**Kick-off: restaurant delivery robot**

Restaurant groups can't find enough runners. They want a self-driving robot that carries dishes from kitchen to table and used crockery back. Staff load it and choose tables on a touch-screen face. A portrait advertising screen of at least 19 inches helps to pay for it. The groups lease fleets and compare offers on price and downtime. We plan 2,000 robots a year at a works cost of €3,000 each.

**Carrying**
- Four open levels, 10 kg on each, with at least 360 x 300 mm of flat area and 150 mm of clear height.
- Lowest level no lower than 280 mm, highest no higher than 1,150 mm.
- People lean on edges: 100 N anywhere on a tray's edge must do no harm.
- Soup must stay in its bowl over 3 mm tile edges. What does spill must not reach the electronics.

**Driving**
- 1.2 m/s on the level, and 8 hours on a charge.
- 5 degree ramps and 10 mm thresholds, fully loaded.
- It turns round in a 750 mm aisle.
- It stops from full speed within 0.7 m, also when it touches something, and has an emergency stop to IEC 60947-5-5 within reach of a standing person.

**Size**
- At most 560 mm wide, 580 mm long and 1,500 mm high.
- At most 65 kg empty, so that two people can lift it into a van.

**Interfaces**
- Our charging dock stays. It charges 25.6 V packs through two sprung contacts on the robot's centre line at the rear, 207 and 225 mm above the floor.
- The battery must come out with the robot standing on its wheels.

**How we build**

We assemble service robots from parts made by outside shops. There is money for moulds and casting dies, but none for sheet-metal press tools. Final assembly is by hand tools, without special fixtures on the line.

# The design

**What a full robot asks of its wheels**

At the limits the robot weighs 65 + 40 = 105 kg. On a 5 degree ramp, with 2% rolling resistance and 0.5 m/s² of acceleration, it needs 105 × (0.855 + 0.195 + 0.5) = 163 N. Turning round in a 750 mm aisle rules out car-like steering for a body over 500 mm long. Two driven wheels at mid-length, steered by their difference in speed, turn it on the spot. The farthest point of the rear bumper is then 321 mm from the centre, so it sweeps 642 mm.

**One column, three open sides**

Posts at the four corners would hold the trays well, but they stand where people reach in. I put one thin column at the front and cantilever three trays rearward from it. A shelf over the base is the fourth level. The column, 81 mm deep, also houses the advertising screen and its computer. The levels lie at 313, 549, 782 and 1,015 mm. Under the tray arms 184 mm stays clear, and 174 mm over a tray's front lip. The column's top leans back under the head, so it overhangs the front of the top tray.

The price is bending. Three trays of 10 kg, each with 2 kg of its own, put 177 N on each upright at a lever of 224 mm: 40 N m. A 100 N lean on a rear corner adds 114 N × 398 mm = 45 N m to the nearer one. The uprights are 20 x 40 mm extrusions in 6063-T6. At a tapped hole about 3,900 mm³ of section modulus remains, so 85 N m gives 22 MPa. A 5 mm steel gusset joins each upright to a beam of the same extrusion under the shelf.

**Keeping the drive wheels on uneven tiles**

Four castors at the corners give the widest stance, but they can bridge a hollow. The bought twin-wheel castors have cushions of 50 N/mm. With rigidly fixed drive wheels, 105 kg on four cushions sinks only about 5 mm, and a deeper hollow lifts the drive wheels clear.

So each drive wheel trails on its own steel arm, pivoted 96 mm ahead of the axle, with 8 degrees or about 13 mm of travel each way between rubber buffers. A coil spring over the axle, compressed by 35 mm at 2.7 N/mm, gives 95 N. With the weight of wheel and arm, each tyre carries about 135 N. The castors' cushions also soften tile edges for the soup.

That preload is a compromise. The pair carries 270 N, so 163 N of thrust needs a friction coefficient of 0.6. Stiffer springs would grip better, but would take load off the rear castors of an empty robot. Greasy tiles give less than 0.6, so this stays open.

**Torque without a gearbox**

With a 165 mm wheel, 163 N is 6.7 N m a wheel, and 1.2 m/s is 139 rpm. A small geared motor can do this, but it adds gear noise in a dining room, a wearing part and an assembly to pay for. A bought 24 V frameless outrunner gives 8 N m continuously, 15 N m peak and 200 rpm, and fits inside the wheel.

Its stator sits on a fixed hollow shaft of C45. Its magnets line a die-cast cup that turns on a 6002 and a 6004 bearing, and the TPU tread is moulded onto that cup. With half the loaded robot on one wheel, the shaft bends by 475 N × 37.5 mm = 17.8 N m at the arm. The flattened, bored stub has a section modulus of about 350 mm³ there: 51 MPa.

**How hard it may brake**

The empty robot sets the limit. I estimate its mass at 56.4 kg, and its centre of mass 360 mm high and 33 mm ahead of the axle, so 127 mm behind the front castors' contact. Its weight holds it down with 553 N × 0.127 m = 70 N m, of which the sprung drive wheels cancel 270 N × 0.160 m = 43 N m. The remaining 27 N m is used up at 27 / (56.4 × 0.36) = 1.3 m/s². The controller holds emergency stops to that: 1.2² / (2 × 1.3) = 0.55 m. Down a 5 degree ramp gravity takes 0.86 m/s² of that, so on the ramps marked in its map the controller brakes at no more than 0.4 m/s², from 0.5 m/s at most: 0.5² / (2 × 0.4) = 0.31 m.

A hollow rubber bumper with a tape switch behind it covers the front, both corners and part of the flanks. The rear wouldn't feel a touch without one, so a second bumper goes round it in the same way, for 10 mm of length. Its switch is separate, as the front one is bridged while the robot backs away from a touch. Either bumper or the stop button cuts the drive supply, while the drivers brake into a resistor.

**What moulds, dies and sheet each do**

At 2,000 a year the visible shells, trays and pans are injection-moulded ABS. Each pulls in one main direction with drafted walls; slides form most side openings and the front shell's wings. The three trays are alike, so one mould makes 6,000 a year. The tray arms are wanted 12,000 times, which pays for a casting die; they are A380 channels that taper toward the tip. An aluminium bar across each pair of tips backs the tray's rear edge, where people lean.

Without press tools, the structure is laser-cut: a 5 mm steel chassis, a 5 mm aluminium deck on six turned posts, and folded 3 mm steel pedestals. The tall shells are located by one pair of screws and slotted at the others, because ABS grows more with warmth than the frame.

**Energy, leads and spills**

A bought 25.6 V, 30 Ah pack holds 768 Wh, or 96 W for 8 hours. Computers, screens and sensors take about 60 W and the floor light 8 W. That leaves 28 W for driving.

The pack slides between two rails onto a blind-mate socket, behind a rear door with four screws. Motor leads drop in a slack bow through a rubber-lined notch in the chassis and enter the shaft's 10 mm bore. The trunk cable runs under the shelf and up the column. All leads of the head pass one plug in its neck.

Each tray has a 10 mm lip toward the column. The column's air openings face down, and the hatches over the circuit boards have foam gaskets.

**Building it and reaching it again**

Castors, battery bay, posts and suspension go on the chassis first, then the deck with its boards, the base shell, the column frame, the body shells, the head and the trays. Lidar, navigation computer and base camera follow from below, and leave the same way; the battery and its door come last. The base's boards and fuses lie under a lid beneath the shelf's mat.

**Check against the brief**

The wheel brakes, and the castors' move with its ballast, aren't in the model yet, and both hold up its release. With larger castors, a larger pack and a lock for the wheels' arms, they must fit into the 42 mm of length, 51 mm of width and 8 kg that the figures below leave.

- Size: met, 509 x 538 mm over the bumpers and 1,322 mm over the stop button.
- Empty mass: met, 56 to 57 kg by estimate.
- Levels: met, 313 to 1,015 mm high, with 174 mm clear between them. The shelf's mat is 415 x 333 mm with rounded corners; on the top tray about 320 mm of length lies clear of the column's overhang.
- 10 kg a level: column met, 3 × 22 = 66 MPa at a hole's edge with a lean added, of 170 MPa for 6063-T6; complete trays to be tested.
- 100 N on an edge: missed for a push, as 27 N forward on the top tray lifts the empty robot's rear castors. To the side (553 - 270) × 0.148 / 1.015 = 41 N lifts the castors on the pushed side, and to the rear (553 × 0.191 - 270 × 0.158) / 1.015 = 62 N lifts the front ones. The trays' strength is to be tested; the arms' thin ends and the plastic overhang are the places to watch.
- 1.2 m/s: met, 139 of 200 rpm.
- 5 degree ramp: missed, as nothing holds the robot there once it is switched off; torque met, 6.2 of 8 N m at 97 kg; grip on greasy tiles missed, as it takes 150 / 270 = 0.56; to be tested with stiffer springs once the castors are moved.
- 10 mm threshold: missed at a creep, as the loaded rear castors need 291 × 1.12 = 326 N and the tyres grip with 270 × 0.6 = 162 N. Larger castors are to be worked out, and a run-up tested.
- Soup and spills: to be tested.
- Turning: met, 642 mm, and at most 642 + 2 × 49 = 740 mm if the castors' move takes all the length and width that are left: 42 mm forward and 25.5 mm to each side, or 49 mm aslant.
- Stop within 0.7 m: 0.55 m by calculation, to be tested with the switches' delay, with a full load, and empty on the level and down a ramp, where a small error in the estimated centre of mass would lift the rear castors until the front ones are moved. Stopping at the touch of a table top is missed, as it passes over the bumpers, 58 mm high; column and trays need touch switches of their own.
- Emergency stop: reach met, 1,322 mm high on a pod behind the head; the bought 22 mm button must still be specified to IEC 60947-5-5.
- Screen: met, 21.5 inches, and 10.1 inches for the touch face.
- 8 hours: to be tested, with little reserve, which the wheel brakes' current cuts further. Full speed takes 97 × 0.195 × 1.2 = 23 W before losses, so a larger pack is to be worked out.
- Dock: heights met; the bars are 12 mm high, and the loaded body sinks about 3 mm. The dock's contacts touch near the flush ends of the bars' terminal studs, so that contact is to be tested. The rear bumper stands out 30 mm past the bars' faces, 143 mm below the lower bar; whether the dock's foot leaves that room is to be checked on the dock.
- Battery out on its wheels: met, 176 x 88 mm through a 237 x 95 mm opening.
- €3,000: not costed. Gearless wheels, bought castors, one tray mould and laser-cut structure serve it.
- Hand tools, no fixtures: not shown; wheels and arms have press fits and magnets, so outside shops must deliver them assembled.

Weak spots that must go: nothing holds the robot on a slope once it is switched off. Each drive wheel needs a spring-applied brake with a hand release, for more than 105 × 0.855 × 0.0825 / 2 = 3.7 N m, that closes once the robot stands, or if it still rolls after the time a stop takes; its place on the arm or in the hub is to be worked out, and it costs room, weight and current. About 27 N forward on the top tray lifts the empty robot's rear castors, so it must be pushed by the shelf. The front castors must stand farther forward, and all four farther apart across the robot, with ballast low at the rear, by amounts to be worked out and tested for a push at tray height from every side; that costs length, width and weight. Even all that is left gives only (553 + 78 - 270) × 0.1735 / 1.015 = 62 N to the side, so a lock for the drive wheels' arms at standstill must be worked out too.

Weak spot still open: the base shell is one piece, and changing it means lifting the body off. It must be split, or the buyer asked about the downtime.

design.py (build123d, millimetres) builds the pieces and their assembly, and ends with product, the parts list, where each made piece names the folder of its shop programs. Its other words: bodies: what moves as one, the first standing still; joins: how the copies of a body hold; joints: a tree, each at 0 in the pose drawn; stops: copies that meet at the end of a range; rolls: how it runs on the floor; springs: their two ends; cables: drawn only; order: each copy with the way it comes from, and how far; show: about six seconds of the product at work; along: threaded on before the wire is fixed; bends: pressed aside as the other moves; carries: the load of its use; yearly: how many are made in a year; spec: the ratings, loads, sizes and flows of such a product; drives: what moves each axis; tools: tool points with their payload; tolerances: datums, sizes and fits that matter, by piece. Part 1 of 5:

FILE: design.py
"""Restaurant delivery robot: a two-wheeled base, an L-shaped body with a portrait screen, three trays and a tilted head."""

import functools
from math import asin, atan2, cos, radians, degrees, sin, sqrt, tan

from build123d import *


SIDES = (-1, 1)
PX, NX, PY, NY, PZ, NZ = (1, 0, 0), (-1, 0, 0), (0, 1, 0), (0, -1, 0), (0, 0, 1), (0, 0, -1)
UP = (Align.CENTER, Align.CENTER, Align.MIN)
CLEAR = {3: 3.4, 4: 4.5, 5: 5.5, 6: 6.6}  # clearance holes, ISO 273 medium
PITCH = {3: 0.5, 4: 0.7, 5: 0.8, 6: 1.0, 10: 1.5}
PILOT = {2.9: 2.4, 3.5: 2.8, 4.2: 3.4}  # cored holes for thread-forming screws
WALL, SHELL_WALL, FRONT_WALL, RIB = 3.0, 3.5, 4.0, 1.6
DRAFT, SEAM = 1.0, 0.3
COVE, SHELL_COVE = 1.5, 2  # inside corners of the mouldings, about half their wall
BOND = 0.1  # film of adhesive
GLASS_TAPE = 1  # acrylic foam tape, which shears as ABS and glass warm unequally
SHELL_HOLE, SHELL_SLOT = 5, 7  # the tall mouldings are located by one pair of screws; the others pass slots


def corners(x, y, about=(0, 0)):
    return [(about[0] + sx * x, about[1] + sy * y) for sx in SIDES for sy in SIDES]


def pair(x, y=0):
    return [(s * x, y) for s in SIDES]


# Plan that base and body share
FRONT_Y = -246
CORNER_X, CORNER_Y, CORNER_R = 129, -148, 92
TAIL_Y, TAIL_R = 156, 75
SIDE_DRAFT = 0.6

# Base shell: heights, and how far each stands outside the plan
SKIRT_Z, SKIRT_GROW = 34, 20
CREASE_Z, CREASE_GROW = 180, 13
SLOT_Z, SLOT_GROW, SLOT_EDGE_R = 224, 3, 4
BASE_TOP = 255
SLOT_BACK = [(92, -26), (260, 22)]
SENSOR_Z = 199
SONAR_X, SONAR_D, SONAR_HOLE, SONAR_CAN = (111, 142), 22, 20, 16
RUBBER_GRIP = 0.5
WINDOW_W, WINDOW_H, WINDOW_T, WINDOW_LEDGE = 84, 19, 1.5, 2
WINDOW_BEVEL = [(0.5, 0.2, 0.2), (4.5, 14, 5)]  # height over the seat, and how far it spreads at the ends and along the sides
LIDAR_Y, LIDAR_D, LIDAR_HOLE = -78, 76, 79
HATCH_W, HATCH_L, HATCH_R, HATCH_Y, HATCH_T = 184, 104, 10, -84, 2
HATCH_SCREWS = pair(80, -55)
FRONT_WELLS = [*pair(190, -182), (0, -190)]
REAR_WELLS = pair(198, 118)
WELL_SLOT_W, FRONT_WELL_SLOT, REAR_WELL_SLOT = 3.6, 4.4, 6  # the middle front screw locates the shell; the others pass slots that point at it
BAY_W, BAY_L, BAY_Y, BAY_LIP = 356, 194, 119, 4
PORT_W, PORT_H, PORT_R, PORT_Z = 200, 48, 8, 216  # the charge panel's opening
DOOR_W, DOOR_H, DOOR_R, DOOR_T, DOOR_GAP = 236, 94, 8, 3, 0.7  # the battery's door
BUMPER_Z, BUMPER_H, BUMPER_T, BUMPER_END = 48, 20, 11, -62
TAPE_H, TAPE_T, TAPE_END, TAPE_LEAD_Y = 8, 3, BUMPER_END - 10, -86
BUMPER_ARCH = [(2, 8), (5, 7.5), (7.4, 4.5), (8, 0.5)]  # its hollow: height from the middle and depth
GLOW_Z, GLOW_H, GLOW_T = 26, 16, 8

# Body
BODY_Z, SHELF_Z, SHELF_LIP = 260, 313, 6
EDGE_Y, EDGE_X = -199, 205
BLEND_R, SHELF_EDGE_R = 70, 4
WING_END_LEAN = 3  # the seam at a wing's end leans, so that the shelf's mould shuts off on it
COLLAR_Z, BACK_DEPTH = 387, 34
LEAN = 40
BEND_Z, BEND_R = 1022, 125
DOME_Z, DOME_H, SHOULDER_R = 1122, 46, 50
SCREEN_W, SCREEN_H, SCREEN_R, SCREEN_Z, SCREEN_LAND = 273, 493, 47, 749.5, 2
GLASS_Y, GLASS_T, GLASS_LAP, GLASS_REST_X = -232, 3, 5, 50
GLASS = (SCREEN_W + 2 * GLASS_LAP, SCREEN_H + 2 * GLASS_LAP, SCREEN_R + GLASS_LAP)
NECK_WINDOW_W, NECK_WINDOW_Z = 146, (1114, 1152)
SHELL_BOSS_X, SHELL_BOSS_Z = 110, (325, 472, 1028)
COVER_SCREW_Z = (430, 640, 875, 1036)
HOST_Z, SERVICE_W, SERVICE_H, SERVICE_LEDGE, SERVICE_SCREW_IN = 640, 210, 150, 21, 8  # the sealed hatch over the host board
DRIP_REACH, DRIP_H = 4, 3  # the drip edge over that hatch
LOUVRE_REACH, LOUVRE_H, LOUVRE_T, LOUVRE_PITCH, SHUT_OFF = 5, 7, 2.5, 12, 5  # the hoods over fan and speakers open downward
FAN_LOUVRES, SPEAKER_LOUVRES = (60, 5), (70, 4)  # width and number
NECK_KEY_Z, NECK_KEY_SLOT = 1096, (34, 11)
SHELF_SCREW_Y, SHELF_RIB_Y = (-65, 120), (-85, -40, 5, 45, 95, 140, 193)  # a rib lies under each long edge of the lid
SHELF_MAT_W, SHELF_MAT_L, SHELF_MAT_Y, SHELF_MAT_R = 416, 334, 55, 62
LID_W, LID_L, LID_T, LID_R = 350, 144, 3, 8  # the sealed lid under the shelf's mat
LID_SCREWS, INSERT_D, INSERT_L = [(x, BAY_Y + s * 65) for s in SIDES for x in (-130, 0, 130)], 4, 4
INSERT_SEAT_L, INSERT_CORE_D = 5.5, 3  # the inserts' seats are cored small and drilled in a jig, as countersunk screws allow no float
GASKET_W, GASKET_L, GASKET_R, GASKET_BAND, GASKET_FREE, GASKET_T = 342, 119, 11, 6, 1.5, 1
TONGUE_T, TONGUE_LAP, COVER_TONGUE_X, COLLAR_TONGUE_W = 1.8, 6, 196.4, 280  # the shells lap behind their seams

# Trays, each measured from its top
TRAY_Z = [549 + 233 * k for k in range(3)]
TRAY_W, TRAY_FRONT, TRAY_REAR, TRAY_RIM = 444, -161, 222, 16
TRAY_FRONT_R, TRAY_REAR_R = 40, 60
LIP_W, LIP_H = 290, 5
DAM_W, DAM_H = 360, 10  # the front lip, which keeps what slops forward off the column
PAN_INSET, PAN_DEPTH, PAN_FADE, PAN_FADE_R, PAN_TOP, PAN_WALL = 5, 34, 110, 100, -12.5, 2.5
TRAY_SCREW_Y = (-115, 5, 125)
BRACKET_W, BRACKET_ROOT, BRACKET_TIP, BRACKET_KNEE = 20, 49, 24, 145
BRACKET_END, BRACKET_WALL, BRACKET_WEB, BRACKET_FOOT, BRACKET_SCREW_Z = 206, 4, 3.5, 6, (-8, -39)
BAR_Y, BAR_L, BAR_W, BAR_H = 196, 376, 16, 8  # the bar inside the tray's rear edge
MAT_T, MAT_PLAY = 2.5, 0.5
WAVE_PITCH, WAVE_SWING, WAVE_W, WAVE_DEPTH = 25, 55, 3, 0.8

# Head, in its own frame: z out of the face, y up along it
HEAD = Location((0, -192, 1228), (90 - LEAN, 0, 0))
FACE_A, FACE_B, FACE_CX, FACE_CY, FACE_R, FACE_T = 149, 109, 82, 43, 60, 2
HEAD_WALL, FACE_ROOM = 2.5, 1
HEAD_SEAM, HEAD_WEDGE, HEAD_FLOOR, FLOOR_WEDGE = -57, 6, -71, 8  # depths of seam and back, and their slants to the face
HEAD_BAND = [(0, 4, 0, 0), (-28, 11.5, 20, 3), (HEAD_SEAM, 16, 40, HEAD_WEDGE)]  # depth, growth all round, growth upward, slant
FACE_LEDGE, FACE_TAPE_W = -FACE_T - GLASS_TAPE, 7
FACE_BACK = FACE_LEDGE - HEAD_WALL
CHIN_Z, CHIN_Y, CHIN_FLARE, MIC_X = -25, -117, 17, -78
EAR_L, EAR_H, EAR_Y, EAR_Z = 60, 10, -2, -45
FACE_CAMERA_Y, FACE_CAMERA_D = 96, 7
TAIL_X, TAIL_SLOT, TOUCH_X, TOUCH_BOARD = 125, (26, 3), 80, (40, 24, 4)  # the touch glass's tail and its controller
HEAD_WELLS, HEAD_BOSS_Z = corners(131, 45), -18
NECK_W, NECK_L, NECK_Y, NECK_Z = 140, 42, -68, -80
NECK_SCREW_X, NECK_PORT, NECK_CLAMP_T = 55, (64, 22), 5
HEAD_RIB_ROOT, HEAD_RIB_H, HEAD_RIB_DRAFT, OVER_RIB_Z = 1.8, 36, 0.5, -22  # leads cross the long ribs at that depth
HEAD_RIB_SIDE = [(-110, 0), (-100, 22), (NECK_Y + NECK_L / 2, HEAD_RIB_H), (0, HEAD_RIB_H), (170, 16), (170, 0)]  # place along the head, height over its back
CROSS_RIB_ROOT, CROSS_RIBS = 1.5, [(-42, 14), (114, 18)]  # place and height: beside the neck's upper wall, and behind the pod's foot
NECK_SCREWS = corners(NECK_SCREW_X, 9, (0, NECK_Y))
PLUG_SCREW_X, PLUG_FLANGE, PLUG_BODY, PLUG_NOSE, PLUG_BACK = 40, (90, 20, 2), (61, 19), (56, 14, 7), 4.5  # the neck's connector
FACE_LCD_W, FACE_LCD_H, FACE_LCD_T, FACE_WINDOW = 229, 149, 5, (219, 138)  # 10.1 inch module
FACE_LCD_SCREWS = corners(95, 80)
CHIN_CAMERA, CHIN_LEDGE = Location((0, -97, -11), (0, 180, 0)), 1.5
POD_SCREWS, POD_LEAD_Y, POD_LEAD_D, POD_EAR_T, POD_BOSS_L = pair(33, 144), 145, 12, 3.5, 13  # where the stop button's pod is fixed
LIGHT_X, LIGHT_Z, LIGHT_W, LIGHT_L, LIGHT_HOLES = 140, -55, 24, 58, 24

# Stop button: it stands upright on a pod behind the head, and its mushroom is the robot's highest point
STOP_Y, STOP_Z, STOP_D = 4, 1301, 22  # its seat; 22 mm panel hole of IEC 60947-5-1
POD_W, POD_H, POD_R, POD_FRONT, POD_REAR, POD_EARS, POD_EAR_Z = 56, 46, 8, -64, 28, (80, 16), 1278

# Chassis
CHASSIS_Z, CHASSIS_T, CHASSIS_GROW = 80, 5, 11
DECK_Z, DECK_T, DECK_GROW = 181, 5, -12
TYRE_NOTCH = (56, 90)  # a drive wheel rises into it while its arm squeezes the bump buffer
CHASSIS_TOP, DECK_TOP = CHASSIS_Z + CHASSIS_T, DECK_Z + DECK_T
POST_X, POST_D, POST_THREAD, PEDESTAL_Y = 104, 18, 18, (48, 190)
POSTS = [p for y in (-125, *PEDESTAL_Y) for p in pair(POST_X, y)]
PEDESTAL_TOP, PEDESTAL_L, PEDESTAL_T, PEDESTAL_FLANGE, PEDESTAL_WEB = 260, 346, 3, 42, 23
BATTERY_W, BATTERY_L, BATTERY_H, BATTERY_Y, BATTERY_PLAY = 176, 262, 88, 110, 1  # it slides on the chassis, between two rails
PAD_W, PAD_H, PAD_R, PAD_FREE, PAD_T, PAD_AT = 24, 30, 3, 3, 2, pair(72, 104)
SHEET_T, RAIL_LIP, RAIL_FOOT, RAIL_TAB, RAIL_SCREWS = 2, 12, (21, 90), (27, 76), corners(102.5, 32, (0, BATTERY_Y))
RAIL_X, RAIL_L, RAIL_H = BATTERY_W / 2 + BATTERY_PLAY, BATTERY_L + 2 * PAD_T, BATTERY_H + BATTERY_PLAY + SHEET_T
SOCKET_PLATE_Y, DOOR_Y, DOOR_Z = BATTERY_Y - RAIL_L / 2, BATTERY_Y + RAIL_L / 2, CHASSIS_TOP + (BATTERY_H + BATTERY_PLAY) / 2
TAB_SCREWS, SOCKET_PLATE_T = corners(105, 28, (0, DOOR_Z)), 3
SUPPLY_AT, SUPPLY_BODY, SUPPLY_NOSE, SUPPLY_SCREW_REACH, SUPPLY_FLANGE, SUPPLY_L = (-72, 143), (16, 24), (12, 20, 12), 19, 3, 18  # the pack's blind-mate connector
SUPPLY_PORT, SUPPLY_PORT_D = (SUPPLY_AT[0], -64), 20
CHASSIS_WINDOW_W, CHASSIS_WINDOW_Y, CUT_R = 146, (-138, -32), 4
BRAKE_Y, BRAKE_L, BRAKE_W, BRAKE_FOOT = -10, 50, 15, 2
BRAKE_SCREWS = [(s * 19.85, BRAKE_Y + s * 10.7) for s in SIDES]  # the 39.7 x 21.4 pattern of a 50 W aluminium-clad resistor
COMPUTER_Y, COMPUTER_W, COMPUTER_L, COMPUTER_H, COMPUTER_THREAD = -178, 140, 90, 42, 8
COMPUTER_SCREWS = corners(62, 30, (0, COMPUTER_Y))
COMPUTER_SOCKETS = {"supply": -48, "lidar": 0, "camera": 30, "network": 50}
LIDAR_SCREWS, LIDAR_SOCKET_Y = corners(22, 22, (0, LIDAR_Y)), LIDAR_Y - 28
LIDAR_PLATE_W, LIDAR_PLATE_L, LIDAR_PLATE_T, LIDAR_PLATE_SCREWS = 110, 84, 3, corners(46, 28, (0, LIDAR_Y))
CAMERA_W, CAMERA_H, CAMERA_T, CAMERA_FOOT, CAMERA_SCREW_X = 90, 25, 1.5, (54, 4), 22.5
BASE_CAMERA = Location((0, -231, DECK_TOP))
HANGER_SCREWS, HANGER_W, HANGER_KEY_D, CAMERA_NOTCH = pair(42, -205), 60, 10, (104, -213)
PANEL_T, PANEL_GAP, PANEL_STANDOFF, PANEL_SCREWS = 2, 0.5, 16, corners(90, 12, (0, PORT_Z))
PANEL_Y = PEDESTAL_Y[1] + PEDESTAL_WEB - PEDESTAL_T + PANEL_STANDOFF + PANEL_T
CONTACT_Z, CONTACT_L, CONTACT_H, CONTACT_T, CONTACT_SCREW_X = (PORT_Z + 9, PORT_Z - 9), 70, 12, 3, 25
STUD_D, STUD_L, LUG_T, LUG_REACH, LUG_L, LUG_WINDOW, WASHER_GAP = 4, 10, 0.8, 8, 10, (24, 9.6), 0.6
SWITCH_AT, JACK_AT = (60, PORT_Z), (-60, PORT_Z)
SWITCH_W, SWITCH_H, SWITCH_PLAY = 19, 12.7, 0.2
MOTOR_LEAD_X, MOTOR_PORT_D, FRONT_PORT_Y, FRONT_PORT = 114, 28, -160, (150, 22)
LEAD_NOTCH_X, LEAD_NOTCH_W, NOTCH_TRIM_L = 96, 52, 35
PEDESTAL_PORT, PEDESTAL_PORT_Z = (160, 30, 8), PORT_Z - DECK_TOP

# Boards, and where their sockets stand on them
BOARD_T, BOARD_R, BOARD_SCREW_D, STANDOFF_L = 1.6, 3, 3.2, 12
BOARD_Z = DECK_Z + STANDOFF_L
POWER_W, POWER_L, DRIVER_W, DRIVER_L, DRIVER_X, BOARD_HOLE_IN = 160, 98, 84, 98, 123, 5
POWER_SOCKETS = {"battery": (-4, 39), "left drive": (-66, 30), "right drive": (66, 30), "charger": (-44, 41), "switch": (56, 41), "jack": (-26, 41), "left bus": (-70, 8), "right bus": (70, -14),
                 "trunk": (-66, -28), "stop": (66, -28), "computer": (-16, -42), "left sonar": (-38, -42), "right sonar": (38, -42), "bumper": (6, -42), "glow": (20, -42),
                 "gauge": (4, 24), "brake": (-26, 8), "rear bumper": (-70, -10)}
DRIVER_SOCKETS = {"supply": (0, 41), "bus": (-28, 32), "motor": (0, -39), "encoder": (28, 32)}
LIGHT_SOCKET, FUSE_AT, FUSE_PEG = (-6, 0), (20, 40), 2.4

# Casters: the swivel axes of the four sprung ones at the chassis's corners, and the raised roller between the front pair
CASTERS = pair(147, -180) + pair(150, 178)
CASTER_D, CASTER_TRAIL, CASTER_W, CASTER_HOLES, CASTER_TREAD = 60, 20, 52, (29, 23), 5
CASTER_PLATE_Z, RACE_H = CHASSIS_Z - 3, 4
LINK_PIVOT, LINK_R, LINK_T, LINK_SWING = (-12, 42), 6, 7, 14  # the sprung link between the twin wheels
CUSHION_Y, CUSHION_D, CUSHION_SEAT, CUSHION_SET = 14, 12, 2, 0.5
ROLLER_Y, ROLLER_Z, ROLLER_D, ROLLER_HOLES = -212, 37, 60, 24

# Hub wheel, along its axle from the middle of the tread outward
WHEEL_X, WHEEL_D, RIM_D, RIM_BORE = 197, 165, 149, 137
AXLE_Z = WHEEL_D / 2
RIM_IN, RIM_OUT, WEB_T, MAGNET_Z, MAGNET_L, MAGNET_BORE = -20, 22, 4, -14, 24, 126
INNER_BEARING, INNER_BEARING_Z = (20, 42, 12), -27  # 6004
OUTER_BEARING, OUTER_BEARING_Z = (15, 32, 9), 8  # 6002
COVER_T, COVER_BOSS_D, COVER_SPIGOT, COVER_LIP, COVER_PCD = 4, 52, 2.5, 2, 143
SHAFT_END, STUB_D, STUB_FLATS, COLLAR_D, STATOR_SEAT_D, STATOR_Z = -59, 17, 14, 25, 22, -7
LEAD_BORE, LEAD_Z, LEAD_HOLE = 10, -11, 6
RIM_RIBS, RIM_RIB_W, RIM_RIB_H, RIM_RIB_Z = 24, 5, 2, (-15, 16)  # they key the tread round the rim and along it
ENCODER_BORE, ENCODER_Z, ENCODER_PLAY, YOKE_BORE = 50, -17.5, 0.03, 68
KEY_W, KEY_L, KEY_DEPTH, KEY_Z = 5, 12, 3, 0  # DIN 6885
SEAT_GRIP, STATOR_GRIP = 0.012, 0.03  # interference of the turning outer rings and of the stator
SHAFT_PLAY, WAVE_GAP, WAVE_RING = 0.01, 1, (15.3, 19.8, 0.3)  # the standing inner rings slide on g6 seats, and a wave washer preloads them

# Suspension: the body stands on its four casters; each drive wheel trails on an arm of its own, which a spring over the axle presses down
ARM_X, ARM_PLATE, ARM_T, PIVOT_Y, PIVOT_Z, PIVOT_R, SWING = 150, 20, 19, -96, 50, 17, 8
ARM_TOP, ARM_TAIL_Y = 104, 84
LOBE, CAP_W, CAP_T, CAP_GAP, CAP_SCREW_Y, NOTCH_PLAY, NOTCH_R = 26, 18, 12, 0.7, 17.5, 0.04, 2
PIN_D, PIN_PLAY, PIN_HEAD, PIN_FLOAT, SHANK_D, SHANK_GRIP, SHANK_L = 18, 0.04, (26, 3), 0.2, 16, 0.04, 36
BUSH_D, BUSH_L, BUSH_FLANGE = 22, 8, (26, 1.5)
BLOCK_W, BLOCK_L, BLOCK_H, BLOCK_HOLES, BLOCK_THREAD = 42, 45, 45, (10, 14), 14
BLOCK_X = ARM_X - ARM_T / 2 - BUSH_FLANGE[1] - PIN_FLOAT / 2 - BLOCK_W / 2
DOWEL_D, DOWEL_L, DOWEL_PLAY, DOWEL_POSITION = 6, 16, 0.06, 0.05  # ISO 2338; the jigs' ground bushes hold each seat in that zone
BUFFER_Y, BUFFER_D, BUFFER_H, BUMP_H = 60, 16, 8, 25  # the arm's tail swings between a buffer on the chassis and one under the deck
SPRING_D, SPRING_WIRE, SPRING_COILS, SPRING_FREE, SEAT_T = 30, 2.5, 7, 104, 4  # 2.7 N/mm; with the wheel's own weight 135 N on each tyre
SPRINGS = pair(ARM_X)
SPRING_Z = ARM_TOP + SEAT_T
SPRING_L = DECK_Z - SEAT_T - SPRING_Z

# Shelf and column frame
FRAME_X, FRAME_FRONT, FRAME_W, FRAME_D, FRAME_VOID, FRAME_WEB = 160, -214, 20, 40, (12, 6), 12
FRAME_REAR, FRAME_MID = FRAME_FRONT + FRAME_D, FRAME_FRONT + FRAME_D / 2
PLATE_T, PLATE_WINDOW, KEY_HOLE, WINDOW_KERB = 3, (280, 104, 12), 7, 6
FRAME_Z = PEDESTAL_TOP + PLATE_T
BEAM_TOP, BEAM_END, UPRIGHT_TOP = FRAME_Z + FRAME_D, 206, 1050
FRAME_END_WALL = (FRAME_D - FRAME_WEB) / 2 - FRAME_VOID[1]
GUSSET_T, GUSSET_LEG = 5, 125
WING_Y, WING_BRACKET_W, WING_BRACKET_LEG, WING_SCREW_IN = 120, 44, 28, 18
UPRIGHT_BOLT_Z, BEAM_BOLT_Y, PLATE_SCREW_Y = (FRAME_Z + 20, FRAME_Z + 110), (FRAME_FRONT + 58, FRAME_FRONT + 110), -130
CARRIER_Z, CARRIER_SCREW_Z = (300, 1005), (315, 520, 750, 990)
NECK_PLATE_T, NECK_PLATE_Z, NECK_PLATE_W, NECK_PLATE_SCREW_Z = 4, (1010, 1048), 150, (1019, 1039)
DISPLAY_W, DISPLAY_H, DISPLAY_T = 292, 495, 11  # 21.5 inch module
DISPLAY_SCREWS = corners(125, 200, (0, SCREEN_Z))
HOST_W, HOST_H, HOST_STANDOFF = 146, 102, 10
HOST_SCREWS = corners(68, 46, (0, HOST_Z))
SPEAKER_X, SPEAKER_Z, SPEAKER_EAR, SPEAKER_FLANGE = 70, 428, 50, 3
FAN_Z, FAN_STANDOFF = 925, 22
FAN_SCREWS = corners(20, 20, (0, FAN_Z))
ANTENNA_AT = pair(130, 1055)
TRUNK_X, TRUNK_Y, TRUNK_Z = 135, -192, 275
TRUNK_CLIPS, CLIP_REACH = corners(132, 52, (0, 532)), 25


# ---------------------------------------------------------------- outlines and outer bodies


def polar(centre, radius, angle):
    return centre[0] + radius * cos(radians(angle)), centre[1] + radius * sin(radians(angle))


def flipped(point):
    return -point[0], point[1]


def crown(across, rise, corner_r):
    """Angle from the axis at which a crown that rises so far over two corner centres meets the corners' arcs."""
    radius = (across**2 + rise**2 - corner_r**2) / (2 * (rise - corner_r))
    return degrees(asin(across / (radius - corner_r)))


CORNER = (CORNER_X, CORNER_Y)
CROWN_ANGLE = crown(CORNER_X, CORNER_Y - FRONT_Y, CORNER_R)
TAIL = (CORNER_X + (CORNER_R - TAIL_R) / cos(radians(SIDE_DRAFT)) + (TAIL_Y - CORNER_Y) * tan(radians(SIDE_DRAFT)), TAIL_Y)


def plan(grow, z=0, tail=True):
    """The plan of base and body, grown all round; without its tail it ends behind the front corners."""
    nose = [polar(CORNER, CORNER_R + grow, a) for a in (CROWN_ANGLE - 90, -45, -SIDE_DRAFT)]
    rear = [polar(TAIL, TAIL_R + grow, a) for a in (-SIDE_DRAFT, 45, 90)]
    with BuildSketch(Plane.XY.offset(z)) as sketch:
        with BuildLine():
            ThreePointArc(flipped(nose[0]), (0, FRONT_Y - grow), nose[0])
            ThreePointArc(*nose)
            if tail:
                Line(nose[2], rear[0])
                ThreePointArc(*rear)
                Line(rear[2], flipped(rear[2]))
                ThreePointArc(*map(flipped, rear[::-1]))
                Line(flipped(rear[0]), flipped(nose[2]))
            else:
                Line(nose[2], flipped(nose[2]))
            ThreePointArc(*map(flipped, nose[::-1]))
        make_face()
    return sketch.sketch


def back_plan(grow, z=0, ahead=8):
    """The section of the column's back: a small round at each edge, a bevel, a large round and a flat."""
    small, large, bevel, start = 10, 30, 45, 3
    first = (EDGE_X - small * cos(radians(start)), EDGE_Y - small * sin(radians(start)))
    turn = polar(first, small, bevel)
    run = EDGE_Y + BACK_DEPTH - large * (1 - sin(radians(bevel))) - turn[1]
    second = (turn[0] - run * tan(radians(bevel)) - large * cos(radians(bevel)), EDGE_Y + BACK_DEPTH - large)
    edge = [polar(first, small + grow, a) for a in (start, 25, bevel)]
    flank = [polar(second, large + grow, a) for a in (bevel, 70, 90)]
    tip = (edge[0][0] + ahead * tan(radians(start)), edge[0][1] - ahead)
    with BuildSketch(Plane.XY.offset(z)) as sketch:
        with BuildLine():
            Polyline(flipped(edge[0]), flipped(tip), tip, edge[0])
            ThreePointArc(*edge)
            Line(edge[2], flank[0])
            ThreePointArc(*flank)
            Line(flank[2], flipped(flank[2]))
            ThreePointArc(*map(flipped, flank[::-1]))
            Line(flipped(flank[0]), flipped(edge[2]))
            ThreePointArc(*map(flipped, edge[::-1]))
        make_face()
    return sketch.sketch


def face_plan(grow, z=0, taller=0, slant=0):
    """The cushion outline of the face glass, grown all round and upward, on a plane that may slant away at the top."""
    cy, high = FACE_CY + taller / 2, FACE_B + taller / 2
    side, top = crown(cy, FACE_A - FACE_CX, FACE_R), 90 - crown(FACE_CX, high - cy, FACE_R)
    a, b, c = (polar((FACE_CX, cy), FACE_R + grow, angle) for angle in (side, 45, top))
    with BuildSketch(Plane(Location((0, 0, z), (-slant, 0, 0)) * Pos(0, taller / 2))) as sketch:
        with BuildLine():
            for s in SIDES:
                ThreePointArc((s * a[0], -s * a[1]), (s * (FACE_A + grow), 0), (s * a[0], s * a[1]))
                ThreePointArc(*[(s * x, s * y) for x, y in (a, b, c)])
                ThreePointArc((s * c[0], s * c[1]), (0, s * (high + grow)), (-s * c[0], s * c[1]))
                ThreePointArc(*[(-s * x, s * y) for x, y in (c, b, a)])
        make_face()
    return sketch.sketch


def tray_plan(inset, z=0):
    with BuildSketch(Plane.XY.offset(z)) as sketch:
        with Locations((0, (TRAY_FRONT + TRAY_REAR) / 2)):
            Rectangle(TRAY_W - 2 * inset, TRAY_REAR - TRAY_FRONT - 2 * inset)
        fillet(sketch.vertices().group_by(Axis.Y)[0], TRAY_FRONT_R - inset)
        fillet(sketch.vertices().group_by(Axis.Y)[-1], TRAY_REAR_R - inset)
    return sketch.sketch


def slope(length, angle=DRAFT):
    return length * tan(radians(angle))


def cone(d, length, at, way=PZ, draft=DRAFT):
    """A boss, well or core pin: d across at its start, narrowing along its way (widening if the draft is negative)."""
    return Solid.make_cone(d / 2, d / 2 - slope(length, draft), length, Plane(at, z_dir=way))


def rod(d, length, at, way=PZ):
    return Solid.make_cylinder(d / 2, length, Plane(at, z_dir=way))


def block(x0, x1, y0, y1, z0, z1):
    return Solid.make_box(abs(x1 - x0), abs(y1 - y0), abs(z1 - z0), Plane((min(x0, x1), min(y0, y1), min(z0, z1))))


def pad(w, h, r, length, at, way=PZ, draft=DRAFT, across=PX):
    """A rounded rectangle drawn along a way with draft: a rib, pocket or window. With r = h / 2 it is a slot."""
    with BuildPart() as part:
        for step in (0, length):
            less = slope(step, draft)
            with BuildSketch(Plane(at, x_dir=across, z_dir=way).offset(step)):
                if 2 * r == h:
                    SlotOverall(w - 2 * less, h - 2 * less)
                elif r:
                    RectangleRounded(w - 2 * less, h - 2 * less, r - less)
                else:
                    Rectangle(w - 2 * less, h - 2 * less)
        loft(ruled=True)
    return part.part


def profile(points, width=600):
    """A side view (y, z), drawn across the robot."""
    with BuildPart() as part:
        with BuildSketch(Plane.YZ):
            with BuildLine():
                Polyline(points, close=True)
            make_face()
        extrude(amount=width / 2, both=True)
    return part.part


def skirt_grow(z):
    if z <= CREASE_Z:
        return SKIRT_GROW + (CREASE_GROW - SKIRT_GROW) * (z - SKIRT_Z) / (CREASE_Z - SKIRT_Z)
    return CREASE_GROW + (SLOT_GROW - CREASE_GROW) * (z - CREASE_Z) / (SLOT_Z - CREASE_Z)


def front_y(x, grow):
    """Where the crowned front lies at x."""
    radius = CORNER_X / sin(radians(CROWN_ANGLE)) + CORNER_R
    return FRONT_Y + radius - sqrt((radius + grow) ** 2 - x**2)


@functools.cache
def base_body(wall=0.0):
    """The base from outside, or with a wall the room in it: skirt, shoulder band, and a raised back behind the lidar slot."""
    low, kink = SKIRT_Z - (2 if wall else 0), SLOT_Z + 8
    with BuildPart() as part:
        levels = [(skirt_grow(low), low), (CREASE_GROW, CREASE_Z), (skirt_grow(kink), kink), (0, BASE_TOP - wall)]
        loft([plan(grow - wall, z) for grow, z in levels], ruled=True)
        fillet([e for e in part.edges() if abs(e.position_at(0).Z - CREASE_Z) + abs(e.position_at(1).Z - CREASE_Z) < 0.01], 40 - wall)
        for z, back in ((SLOT_Z - wall, wall), (BASE_TOP + 5, wall + 2)):
            with BuildSketch(Plane.XY.offset(z)):
                half = [(x, y + back) for x, y in SLOT_BACK] + [(SLOT_BACK[-1][0], -300)]
                Polygon(*half[::-1], *map(flipped, half), align=None)
        loft(ruled=True, mode=Mode.SUBTRACT)
        deck = part.faces().filter_by(Plane.XY).sort_by(Axis.Z)[1]
        ends = [e for e in part.edges() if e.center().Z > SLOT_Z + 1 and 0 < e.center().Y < 40 and abs(e.center().X) > 200 and e.length < 40]
        fillet([*deck.edges(), *ends], max(SLOT_EDGE_R - wall, SHELL_COVE))
        if wall:
            fillet(part.faces().filter_by(Plane.XY).sort_by(Axis.Z)[-1].edges(), COVE)
    return part.part


def bent(z):
    """How far the column has bent back at the height z, and its lean there."""
    rise, knee = max(z - BEND_Z, 0), BEND_R * sin(radians(LEAN))
    if rise <= knee:
        return BEND_R - sqrt(BEND_R**2 - rise**2), asin(rise / BEND_R)
    return BEND_R * (1 - cos(radians(LEAN))) + slope(rise - knee, LEAN), radians(LEAN)


def column_top(section, wall, side):
    """The column's bent and domed top, lofted from one section: side -1 is the front, 1 the back."""
    levels = [(BEND_Z + (DOME_Z - BEND_Z) * k / 8, 0) for k in range(8)]
    levels += [(DOME_Z + (DOME_H - wall) * sin(radians(turn)), turn) for turn in (0, 15, 30, 45, 60, 75)]
    wires = []
    for z, turn in levels:
        shift, tilt = bent(z)
        deep, fall = cos(radians(turn)), side * slope(1, 3) * turn / 75
        wide = 1 - (SHOULDER_R - wall) * (1 - deep) / EDGE_X
        shift -= side * wall * (1 / cos(tilt) - 1) * deep
        wires.append(section.wire().transform_geometry(Matrix([[wide, 0, 0, 0], [0, deep, 0, EDGE_Y * (1 - deep) + shift], [0, -fall * deep, 1, z + fall * deep * EDGE_Y]])))
    return Solid.make_loft(wires)


def wing_z(y):
    """The upper edge of the front shell's wings, which falls toward the rear for draft."""
    return SHELF_Z - SHELF_LIP + 1.5 - slope(y - EDGE_Y - BLEND_R - SHELF_LIP, SIDE_DRAFT)


def body_z(y):
    """The front shell's lower edge."""
    return BODY_Z - slope(y - FRONT_Y, SIDE_DRAFT)


@functools.cache
def ahead_of_seam(shift=0.0):
    """All that lies before the seam round the front shell, or before a line so far behind and above it."""
    y, radius, knee = EDGE_Y + shift, BLEND_R + SHELF_LIP - shift, BEND_Z + BEND_R * sin(radians(LEAN))
    centre = (y + radius, wing_z(y + radius) + shift + radius)
    foot, end = polar(centre, radius, 270), TAIL_Y - 6 + shift
    with BuildPart() as part:
        with BuildSketch(Plane.YZ):
            with BuildLine():
                Polyline((y + bent(knee)[0], knee), (y + bent(1250)[0], 1250), (-400, 1250), (-400, 150), (end + slope(wing_z(end) - 150, WING_END_LEAN), 150), (end, wing_z(end) + shift), foot)
                ThreePointArc(foot, polar(centre, radius, 225), (y, centre[1]))
                Line((y, centre[1]), (y, BEND_Z))
                ThreePointArc((y, BEND_Z), (y + bent(BEND_Z + 50)[0], BEND_Z + 50), (y + bent(knee)[0], knee))
            make_face()
        extrude(amount=400, both=True)
    return part.part


@functools.cache
def front_body(wall=0.0):
    """Column front and shelf sides from outside, or with a wall the room behind them; both run on past the seam."""
    with BuildPart() as part:
        extrude(plan(-wall, 200), amount=BEND_Z - 200, dir=PZ)
        add(column_top(plan(-wall, tail=False), wall, -1))
    return part.part


@functools.cache
def back_body(wall=0.0):
    """The column's back from outside, or with a wall the room in it."""
    ahead = 12 if wall else 8
    with BuildPart() as part:
        extrude(back_plan(-wall, 340, ahead), amount=BEND_Z - 340, dir=PZ)
        add(column_top(back_plan(-wall, 0, ahead), wall, 1))
    return part.part


@functools.cache
def shelf_body(wall=0.0):
    """The shelf with the blend that rises into the column, and the collar on which the back cover stands."""
    low, high = body_z(TAIL_Y) - (2 if wall else 0), COLLAR_Z + 25
    radius, top, y = BLEND_R + wall, SHELF_Z - wall, EDGE_Y + SHELF_LIP + 1 - wall
    centre = (y + radius, top + radius)
    with BuildPart() as part:
        loft([plan(-wall - slope(z - body_z(TAIL_Y), SIDE_DRAFT), z) for z in (low, high)], ruled=True)
        with BuildSketch(Plane.YZ):
            with BuildLine():
                arc = ThreePointArc(polar(centre, radius, 270), polar(centre, radius, 225), polar(centre, radius, 182))
                Polyline(arc @ 1, arc @ 1 + arc % 1 * 60, (300, high + 40), (300, top), arc @ 0)
            make_face()
        extrude(amount=300, both=True, mode=Mode.SUBTRACT)
        rim = [e for e in part.edges() if top - 0.1 < e.center().Z < high - 1 and e.center().Y > y - 2 and abs(e.position_at(0).Z - low) > 1 < abs(e.position_at(1).Z - low)]
        fillet([e for e in rim if abs(e.center().X) > 150 or e.center().Y > TAIL_Y], max(SHELF_EDGE_R - wall, COVE))
        loft([back_plan(-wall - 1 + slope(COLLAR_Z - z), z, 14 if wall else 10).moved(Pos(0, 1)) for z in (SHELF_Z - 20, high + 1)], ruled=True)
        fillet(part.edges().sort_by_distance((0, BACK_Y, SHELF_Z))[0], COVE + wall)  # the collar's foot; it runs out in the blend
    return part.part


def floor_z(y):
    """The outside of the head's back."""
    return HEAD_FLOOR - slope(y, FLOOR_WEDGE)


@functools.cache
def head_body(wall=0.0):
    """The head's front housing from outside, or with a wall the room in it: level on top, flared a little elsewhere."""
    with BuildPart() as part:
        loft([face_plan(grow - wall, z, taller - wall / 4, slant) for z, grow, taller, slant in HEAD_BAND])
        if wall:
            extrude(part.faces().filter_by(GeomType.PLANE).sort_by(Axis.Z)[0], amount=2)
            split(bisect_by=Plane.XY.offset(FACE_LEDGE - wall), keep=Keep.BOTTOM)
        else:
            fillet(part.faces().filter_by(Plane.XY)[0].edges(), 2.5)
    return part.part


@functools.cache
def head_back_body(wall=0.0):
    """The head's back: a shallow dish with the neck under it."""
    _, grow, taller, slant = HEAD_BAND[-1]
    floor = Plane(Location((0, 0, HEAD_FLOOR + wall), (-FLOOR_WEDGE, 0, 0)))
    with BuildPart() as part:
        loft([face_plan(grow - wall - slope(depth, 6), HEAD_SEAM - depth, taller, slant) for depth in (-2 if wall else SEAM, 30)], ruled=True)
        split(bisect_by=floor, keep=Keep.TOP)
        fillet(part.faces().filter_by(floor)[0].edges(), 8 - wall)
        add(pad(NECK_W - 2 * wall, NECK_L - 2 * wall, 10 - wall, HEAD_SEAM + 1 - NECK_Z - wall, (0, NECK_Y, HEAD_SEAM + 1), NZ, 2))
        fillet(part.faces().filter_by(floor)[0].inner_wires()[0].edges(), COVE + wall)
        fillet(part.faces().filter_by(Plane.XY).sort_by(Axis.Z)[0].edges(), COVE + HEAD_WALL - wall)
    return part.part


@functools.cache
def pan_body(wall=0.0):
    """The wedge under a tray, with a channel for each bracket; or with a wall the room in it."""
    roof = wall - TRAY_RIM
    with BuildPart() as channel:
        add(pad(BRACKET_W + 2 + 2 * wall, 500, 0, 30, (0, 0, roof), NZ, -2))
        fillet(channel.edges().filter_by(Axis.Y).group_by(Axis.Z)[-1], PAN_WALL / 2 + wall)
    with BuildPart() as part:
        loft([tray_plan(PAN_INSET + wall + slope(PAN_TOP - z, 3), z) for z in (PAN_TOP + 2 * wall, -PAN_DEPTH - 2)], ruled=True)
        with BuildSketch(Plane.YZ) as below:
            Polygon((TRAY_FRONT, -50), (TRAY_REAR, -50), (TRAY_REAR, roof - 0.5), (PAN_FADE, roof - 0.5), (TRAY_FRONT, wall - PAN_DEPTH), align=None)
            fillet(below.vertices().sort_by_distance((PAN_FADE, roof))[0], PAN_FADE_R + wall)
        extrude(amount=TRAY_W, both=True, mode=Mode.SUBTRACT)
        if wall == PAN_WALL:
            fillet(part.edges().filter_by(Axis.X).sort_by(Axis.Z)[0], COVE)  # it runs on all round
        with Locations(*pair(FRAME_X)):
            add(channel.part, mode=Mode.SUBTRACT)
        if wall == PAN_WALL:
            fillet(part.edges(Select.NEW), PAN_WALL / 2)
    return part.part


# ---------------------------------------------------------------- base: shell and fittings

SHOULDER_TILT = degrees(asin((CREASE_GROW - SLOT_GROW) / sqrt((CREASE_GROW - SLOT_GROW) ** 2 + (SLOT_Z - CREASE_Z) ** 2)))
BASE_WINDOW = Plane((0, FRONT_Y - skirt_grow(SENSOR_Z) + WINDOW_T + 0.4, SENSOR_Z), x_dir=PX, z_dir=(0, -cos(radians(SHOULDER_TILT)), sin(radians(SHOULDER_TILT))))


def sonar_planes():
    """The four sonar ports: each on the shoulder band, and square to it."""
    planes, grow = [], skirt_grow(SENSOR_Z)
    for s in SIDES:
        for x in SONAR_X:
            if x > CORNER_X + CORNER_R * sin(radians(CROWN_ANGLE)):
                turn = asin((x - CORNER_X) / (CORNER_R + grow))
                y = CORNER_Y - (CORNER_R + grow) * cos(turn)
            else:
                turn, y = radians(CROWN_ANGLE) * x / (CORNER_X + CORNER_R * sin(radians(CROWN_ANGLE))), front_y(x, grow)
            level = cos(radians(SHOULDER_TILT))
            planes.append(Plane((s * x, y, SENSOR_Z), z_dir=(s * sin(turn) * level, -cos(turn) * level, sin(radians(SHOULDER_TILT)))))
    return planes


def window_cutter(seat, way):
    """A sensor window along a slide's way: a bevelled recess down to the seat of the pane, and the opening inside its ledge."""
    start = seat.origin - Vector(way) * 8
    with BuildPart() as part:
        for height, ends, sides in WINDOW_BEVEL:
            with BuildSketch(seat.offset(height)):
                SlotOverall(WINDOW_W + 2 * ends, WINDOW_H + 2 * sides)
        loft(ruled=True)
        extrude(part.faces().filter_by(seat).sort_by(SortBy.AREA)[-1], amount=40, dir=way)
        add(pad(WINDOW_W + 0.4, WINDOW_H + 0.4, (WINDOW_H + 0.4) / 2, 40, start, way, -1))
        split(bisect_by=seat, keep=Keep.TOP)
        add(pad(WINDOW_W - 2 * WINDOW_LEDGE, WINDOW_H - 2 * WINDOW_LEDGE, WINDOW_H / 2 - WINDOW_LEDGE, 40, start, way, -1))
    return part.part


def port_cutter():
    return pad(PORT_W, PORT_H, PORT_R, 60, (0, PANEL_Y - PANEL_T, PORT_Z), PY, -DRAFT)


def door_cutter():
    return pad(DOOR_W + 2 * DOOR_GAP, DOOR_H + 2 * DOOR_GAP, DOOR_R + DOOR_GAP, 60, (0, DOOR_Y - 5, DOOR_Z), PY, -DRAFT)


def base_wells(grow=0.0, drop=0.0):
    """Wells for the screws that hold the base shell on the deck."""
    return [cone(d + 2 * grow, top - DECK_TOP - WALL + drop, (x, y, DECK_TOP + WALL - drop), PZ, -DRAFT)
            for places, d, top in ((FRONT_WELLS, 6.4, SLOT_Z), (REAR_WELLS, 9.6, BASE_TOP)) for x, y in places for top in [top + (-1 if grow else 1)]]


def hatch_recess(grow=0.0):
    return pad(HATCH_W + 0.6 + 2 * grow, HATCH_L + 0.6 + 2 * grow, HATCH_R + grow, HATCH_T + (grow - 0.5 if grow else 1), (0, HATCH_Y, SLOT_Z - HATCH_T - grow), PZ, -2)


def skirt_x(y, grow):
    """Where the straight flank lies at y."""
    return CORNER_X + (CORNER_R + grow) / cos(radians(SIDE_DRAFT)) + slope(y - CORNER_Y, SIDE_DRAFT)


TAPE_LEAD, REAR_TAPE_LEAD = [(-skirt_x(y, skirt_grow(BUMPER_Z)), y, BUMPER_Z) for y in (TAPE_LEAD_Y, -TAPE_LEAD_Y)]


def make_base_shell(drilled=True):
    with BuildPart() as lip:  # it keeps spills out of the bay
        add(pad(BAY_W + 5, BAY_L + 5, 8.5, BAY_LIP, (0, BAY_Y, BASE_TOP), PZ, 2))
        add(pad(BAY_W, BAY_L, 6, BAY_LIP, (0, BAY_Y, BASE_TOP), PZ, -2), mode=Mode.SUBTRACT)
    with BuildPart() as part:
        add(base_body())
        add(base_body(SHELL_WALL), mode=Mode.SUBTRACT)
        add(hatch_recess(WALL))
        add(base_wells(2.2, WALL))
        for x, y in HATCH_SCREWS:
            add(cone(6.4, 9, (x, y, SLOT_Z - HATCH_T - 1), NZ))
        add(base_wells(), mode=Mode.SUBTRACT)
        add(hatch_recess(), mode=Mode.SUBTRACT)
        add(pad(HATCH_W - 44, HATCH_L - 12, 8, 10, (0, HATCH_Y, SLOT_Z - 8), PZ, 0), mode=Mode.SUBTRACT)
        add(pad(BAY_W, BAY_L, 6, 10, (0, BAY_Y, BASE_TOP - 6), PZ, 0), mode=Mode.SUBTRACT)
        add(lip.part)
        with BuildSketch(Plane.XY.offset(DECK_TOP)):
            *flanking, datum = FRONT_WELLS
            with Locations(datum):
                Circle(CLEAR[3] / 2)
            for places, length in ((flanking, FRONT_WELL_SLOT), (REAR_WELLS, REAR_WELL_SLOT)):
                for x, y in places:
                    with Locations((x, y)):
                        SlotOverall(length, WELL_SLOT_W, degrees(atan2(y - datum[1], x - datum[0])))
        extrude(amount=WALL, mode=Mode.SUBTRACT)
        add([cone(PILOT[2.9], 12, (x, y, SLOT_Z - HATCH_T - 11), PZ, 0.5) for x, y in HATCH_SCREWS], mode=Mode.SUBTRACT)
        add([window_cutter(BASE_WINDOW, NY), port_cutter(), door_cutter()], mode=Mode.SUBTRACT)
        if drilled:
            add([rod(SONAR_HOLE, 10, p.origin + p.z_dir * 2, -p.z_dir) for p in sonar_planes()], mode=Mode.SUBTRACT)
            add([rod(5, 12, Vector(at) - (2, 0, 0), PX) for at in (TAPE_LEAD, REAR_TAPE_LEAD)], mode=Mode.SUBTRACT)  # for the bumpers' leads
    return part.part


def make_lidar_hatch():
    with BuildPart() as part:
        with BuildSketch():
            with Locations((0, HATCH_Y)):
                RectangleRounded(HATCH_W, HATCH_L, HATCH_R)
            with Locations((0, LIDAR_Y)):
                Circle(LIDAR_HOLE / 2, mode=Mode.SUBTRACT)
            with Locations(*HATCH_SCREWS):
                Circle(CLEAR[3] / 2, mode=Mode.SUBTRACT)
        extrude(amount=HATCH_T)
    return part.part


def make_sensor_window():
    with BuildPart() as part:
        with BuildSketch():
            SlotOverall(WINDOW_W, WINDOW_H - 0.4)
        extrude(amount=WINDOW_T)
    return part.part


def turned(points):
    """A body of revolution about z, from its half section (radius, z)."""
    with BuildPart() as part:
        with BuildSketch(Plane.XZ):
            with BuildLine():
                Polyline(points, close=True)
            make_face()
        revolve(axis=Axis.Z)
    return part.part


def make_sonar_holder():
    """A rubber sleeve that grips its transducer, and keeps the shell's ringing from it; its bead springs out behind the wall."""
    can, body = (SONAR_CAN - RUBBER_GRIP) / 2, (SONAR_HOLE + RUBBER_GRIP) / 2
    with BuildPart() as part:
        add(turned([(can, 1), (SONAR_D / 2 - 0.4, 1), (SONAR_D / 2, 0.6), (SONAR_D / 2, 0), (body, 0), (body, -4), (body + 0.6, -4.6), (body - 0.8, -10), (can + 0.5, -10), (can, -9.5)]))
    return part.part

def skirt_band(grow, low, high):
    """The skirt between two heights, grown all round."""
    with BuildPart() as part:
        loft([plan(skirt_grow(z) + grow, z) for z in (low, high)], ruled=True)
    return part.part


def bumper_hollow(side):
    """The room behind the front bumper (side -1) or the rear one (side 1), round both corners and along the flanks: a thin arch gives way under a light push, and its middle rib presses the tape switch."""
    with BuildPart() as part:
        add(skirt_band(TAPE_T + BOND, BUMPER_Z - TAPE_H / 2, BUMPER_Z + TAPE_H / 2))
        for s in SIDES:
            loft([plan(skirt_grow(BUMPER_Z + s * height) + depth, BUMPER_Z + s * height) for height, depth in BUMPER_ARCH], ruled=True)
        split(bisect_by=Plane((0, -side * TAPE_END, 0), z_dir=(0, side, 0)), keep=Keep.TOP)
        add(skirt_band(BOND, SKIRT_Z, 70))
    return part.part


def make_bumper(side=-1):
    with BuildPart() as part:
        extrude(plan(skirt_grow(BUMPER_Z) + BUMPER_T, BUMPER_Z - BUMPER_H / 2), amount=BUMPER_H, dir=PZ)
        fillet(part.edges().filter_by(Plane.XY), BUMPER_H / 2 - 1.5)
        with BuildSketch(Plane.YZ):
            with Locations((side * (200 - BUMPER_END), BUMPER_Z)):
                SlotOverall(400, BUMPER_H + 1)
        extrude(amount=300, both=True, mode=Mode.INTERSECT)
        add(bumper_hollow(side), mode=Mode.SUBTRACT)
    return part.part


def make_rear_bumper():
    """It lies far below the dock's contacts and the battery's door."""
    return make_bumper(1)


PANEL_RIM = Plane(Location((0, 0, TAIL_Y + TAIL_R + skirt_grow(PORT_Z) - PANEL_Y), (-SHOULDER_TILT, 0, 0)))


def panel_body(wall=0.0):
    """The charge panel's tub from outside, or with a wall the room in it."""
    inset = PANEL_GAP + wall
    with BuildPart() as part:
        add(pad(PORT_W - 2 * inset, PORT_H - 2 * inset, PORT_R - inset, 40, (0, 0, wall - PANEL_T), PZ, -DRAFT))
        fillet(part.edges().group_by(Axis.Z)[0], 1.5 * PANEL_T - wall)
    return part.part


def make_charge_panel():
    """An insulating tub that goes into the shell from outside; it lies in x and y, the face of its floor at z = 0."""
    with BuildPart() as part:
        add(panel_body())
        add(panel_body(PANEL_T), mode=Mode.SUBTRACT)
        split(bisect_by=PANEL_RIM, keep=Keep.BOTTOM)
        with BuildSketch():
            with Locations(*[(x, z - PORT_Z) for x, z in PANEL_SCREWS], *[p for z in CONTACT_Z for p in pair(CONTACT_SCREW_X, z - PORT_Z)]):
                Circle(CLEAR[3] / 2)
            with Locations(*[(0, z - PORT_Z) for z in CONTACT_Z]):
                SlotOverall(*LUG_WINDOW)  # the lead's lug lies on the brass itself
            with Locations((-SWITCH_AT[0], SWITCH_AT[1] - PORT_Z)):
                Rectangle(SWITCH_W + SWITCH_PLAY, SWITCH_H + SWITCH_PLAY)
            with Locations((-JACK_AT[0], JACK_AT[1] - PORT_Z)):
                Circle(4.1)
        extrude(amount=-PANEL_T, mode=Mode.SUBTRACT)
    return part.part


def make_dock_contact():
    """Two screws only mount it; the current leaves by the lug that a nut clamps to it on the stud in its middle."""
    with BuildPart() as part:
        Box(CONTACT_L, CONTACT_H, CONTACT_T, align=UP)
        with Locations(*pair(CONTACT_SCREW_X)):
            Hole(1.5)
        Hole(STUD_D / 2)
    return part.part


# ---------------------------------------------------------------- body shells


def below_body():
    return profile([(-300, body_z(-300)), (300, body_z(300)), (300, 100), (-300, 100)])


def screen_bevel(grow, y):
    """The 45 degree bevel round the large screen, from y forward."""
    return pad(SCREEN_W + 2 * grow, SCREEN_H + 2 * grow, SCREEN_R + grow, 20, (0, y, SCREEN_Z), NY, -45)


def shell_bosses():
    """Where the front shell is screwed to the frame."""
    return [(x, FRAME_FRONT - (NECK_PLATE_T if z > BEND_Z else SHEET_T), z) for z in SHELL_BOSS_Z for x, _ in pair(SHELL_BOSS_X)]


def make_front_shell():
    with BuildPart() as room:  # the glass's seat stands into it
        add(front_body(FRONT_WALL))
        add(pad(*GLASS, 20, (0, GLASS_Y, SCREEN_Z), NY, -40), mode=Mode.SUBTRACT)
        fillet(room.edges(Select.NEW).filter_by(lambda e: abs(e.center().Z - SCREEN_Z) > GLASS[1] / 2 and abs(e.center().X) < 1), SHELL_COVE)
    with BuildPart() as inside:
        for at in shell_bosses():
            add(cone(8, 32, at, NY, -0.6))
            add(pad(24, RIB, 0, 24, (at[0], at[1] - 8, at[2]), NY, -0.6))
        for z in (285, 400):
            add(pad(380, RIB, 0, 24, (0, GLASS_Y + 4, z), NY, -0.6))
        for x, z in pair(GLASS_REST_X, SCREEN_Z - SCREEN_H / 2 - GLASS_LAP - 4.2):  # the glass is stood on two ribs as it is stuck in
            add(pad(RIB, 8, 0, 18, (x, GLASS_Y + GLASS_TAPE + GLASS_T - 0.5, z), NY, -0.6))
        add(front_body(FRONT_WALL / 2), mode=Mode.INTERSECT)
    with BuildPart() as part:
        add(front_body())
        add(ahead_of_seam(), mode=Mode.INTERSECT)
        add(below_body(), mode=Mode.SUBTRACT)
        add(room.part, mode=Mode.SUBTRACT)
        add(inside.part)
        add(screen_bevel(0, GLASS_Y - SCREEN_LAND), mode=Mode.SUBTRACT)
        add(pad(SCREEN_W, SCREEN_H, SCREEN_R, SCREEN_LAND + 1, (0, GLASS_Y + 1, SCREEN_Z), NY, 0), mode=Mode.SUBTRACT)
        add(pad(NECK_WINDOW_W, NECK_WINDOW_Z[1] - NECK_WINDOW_Z[0], 5, 100, (0, -130, sum(NECK_WINDOW_Z) / 2), NY, 0), mode=Mode.SUBTRACT)
        add([cone(PILOT[4.2] + 0.1, at[1] - front_y(at[0], -FRONT_WALL) - 1, at, NY, 0.5) for at in shell_bosses()], mode=Mode.SUBTRACT)
    return part.part


def shell_holes(places, datum, mode=Mode.SUBTRACT):
    """In the sketch that is being drawn: round holes at the height that locates a moulding, and upright slots at the others."""
    with Locations(*[p for p in places if p[1] != datum]):
        SlotOverall(SHELL_SLOT, SHELL_HOLE, 90, mode=mode)
    for place in places:
        if place[1] == datum:
            with Locations(place):
                Circle(SHELL_HOLE / 2, mode=mode)


COVER_SCREWS = [p for z in COVER_SCREW_Z for p in pair(FRAME_X, z)]


def cover_wells(grow=0.0):
    return [cone(10 + 2 * grow, 12 + grow, (x, FRAME_REAR + WALL - grow, z), PY, -2) for x, z in COVER_SCREWS]


BACK_Y = EDGE_Y + BACK_DEPTH
SERVICE_Y = BACK_Y - HATCH_T
SERVICE_FLOOR, SERVICE_OPENING = SERVICE_Y - GASKET_T, (SERVICE_W - 2 * SERVICE_LEDGE, SERVICE_H - 2 * SERVICE_LEDGE, 6)
SERVICE_SCREWS = [(k * (SERVICE_W / 2 - SERVICE_SCREW_IN), HOST_Z + s * (SERVICE_H / 2 - SERVICE_SCREW_IN)) for s in SIDES for k in (-1, 0, 1)]
SERVICE_GASKET = (*(size + 2 * (GASKET_BAND + 1) for size in SERVICE_OPENING[:2]), SERVICE_OPENING[2] + GASKET_BAND + 1)


def service_recess(grow=0.0):
    return pad(SERVICE_W + 0.8 + 2 * grow, SERVICE_H + 0.8 + 2 * grow, HATCH_R + grow, HATCH_T + GASKET_T + grow + 1, (0, SERVICE_FLOOR - grow, HOST_Z), PY, -2)


def louvres(wall=0.0):
    """The air ways of fan and speakers, or with a wall the hoods over them; their mouths face the floor."""
    reach, start, ways = LOUVRE_REACH + wall, -1 if wall else -SHELL_WALL - 1, []
    high = LOUVRE_H * reach / LOUVRE_REACH
    for (width, count), places in ((FAN_LOUVRES, [(0, FAN_Z)]), (SPEAKER_LOUVRES, pair(SPEAKER_X, SPEAKER_Z))):
        with BuildPart() as wedge:
            add(profile([(start, slope(start, SHUT_OFF)), (reach, slope(reach, SHUT_OFF)), (0, high), (start, high - slope(start, 2))]))
            add(pad(width + 2 * wall, 40, 0, 20, (0, -SHELL_WALL - 1, 0), PY, 2), mode=Mode.INTERSECT)
        ways += [Pos(x, BACK_Y, z + (k - count / 2) * LOUVRE_PITCH) * wedge.part for x, z in places for k in range(count)]
    return ways


def make_service_hatch():
    with BuildPart() as part:
        with BuildSketch():
            RectangleRounded(SERVICE_W, SERVICE_H, HATCH_R)
            with Locations(*[(x, z - HOST_Z) for x, z in SERVICE_SCREWS]):
                Circle(CLEAR[3] / 2, mode=Mode.SUBTRACT)
        extrude(amount=HATCH_T)
    return part.part


def make_service_gasket():
    """Closed-cell foam; the hatch's screws squeeze it by a third."""
    return foam_frame(*SERVICE_GASKET, GASKET_BAND, GASKET_FREE)


def make_back_cover():
    with BuildPart() as inside:
        add([*cover_wells(WALL), service_recess(WALL), *(cone(6.4, 9, (x, SERVICE_Y - 1, z), NY) for x, z in SERVICE_SCREWS)])
        for z in (500, 740, 860, 990):
            add(pad(280, RIB, 0, 10, (0, FRAME_REAR - 1, z), PY, -1))
        for x, z in pair(COVER_TONGUE_X, (COLLAR_Z + BEND_Z) / 2):  # a tongue behind each seam lines up the front shell's edge
            add(pad(TONGUE_T, BEND_Z - COLLAR_Z - 10, 0, 14, (x, EDGE_Y + 10, z), NY))
        add(back_body(SHELL_WALL / 2), mode=Mode.INTERSECT)
    with BuildPart() as part:
        add(back_body())
        add(ahead_of_seam(SEAM), mode=Mode.SUBTRACT)
        split(bisect_by=Plane.XY.offset(COLLAR_Z + SEAM), keep=Keep.TOP)
        add(back_body(SHELL_WALL), mode=Mode.SUBTRACT)
        add(inside.part)
        add([*louvres(LOUVRE_T), pad(SERVICE_W + 10, DRIP_H, DRIP_H / 2, DRIP_REACH + 1, (0, BACK_Y - 1, HOST_Z + SERVICE_H / 2 + DRIP_H + 2), PY, 5)])
        add([*cover_wells(), service_recess(), *louvres()], mode=Mode.SUBTRACT)
        add([cone(6.4, GASKET_T, (x, SERVICE_FLOOR, z), PY) for x, z in SERVICE_SCREWS])  # the hatch is screwed down on these stops
        add([cone(PILOT[2.9], 12, (x, SERVICE_Y - 11, z), PY, 0.5) for x, z in SERVICE_SCREWS], mode=Mode.SUBTRACT)
        # A key reaches the head's four screws through two slots
        add([pad(*NECK_KEY_SLOT, NECK_KEY_SLOT[1] / 2, 70, (x, FRAME_REAR, z), PY, 0, PZ) for x, z in pair(NECK_SCREW_X, NECK_KEY_Z)], mode=Mode.SUBTRACT)
        with BuildSketch(Plane.XZ.offset(-FRAME_REAR + 2)):
            shell_holes(COVER_SCREWS, COVER_SCREW_Z[0], Mode.ADD)
            # Windows for the host board and the tray brackets
            with Locations((0, HOST_Z)):
                RectangleRounded(*SERVICE_OPENING)
            with Locations(*[p for z in TRAY_Z for p in pair(FRAME_X, z - BRACKET_ROOT / 2)]):
                RectangleRounded(BRACKET_W + 2, BRACKET_ROOT + 3, 1)
        extrude(amount=-14, mode=Mode.SUBTRACT)
    return part.part


SHELF_SCREWS = [p for y in SHELF_SCREW_Y for p in pair(FRAME_X, y)]


def shelf_recess(grow=0.0):
    return pad(SHELF_MAT_W + 2 * grow, SHELF_MAT_L + 2 * grow, SHELF_MAT_R + grow, MAT_T + (grow - 1 if grow else 6), (0, SHELF_MAT_Y, SHELF_Z - MAT_T - grow), PZ, -3)
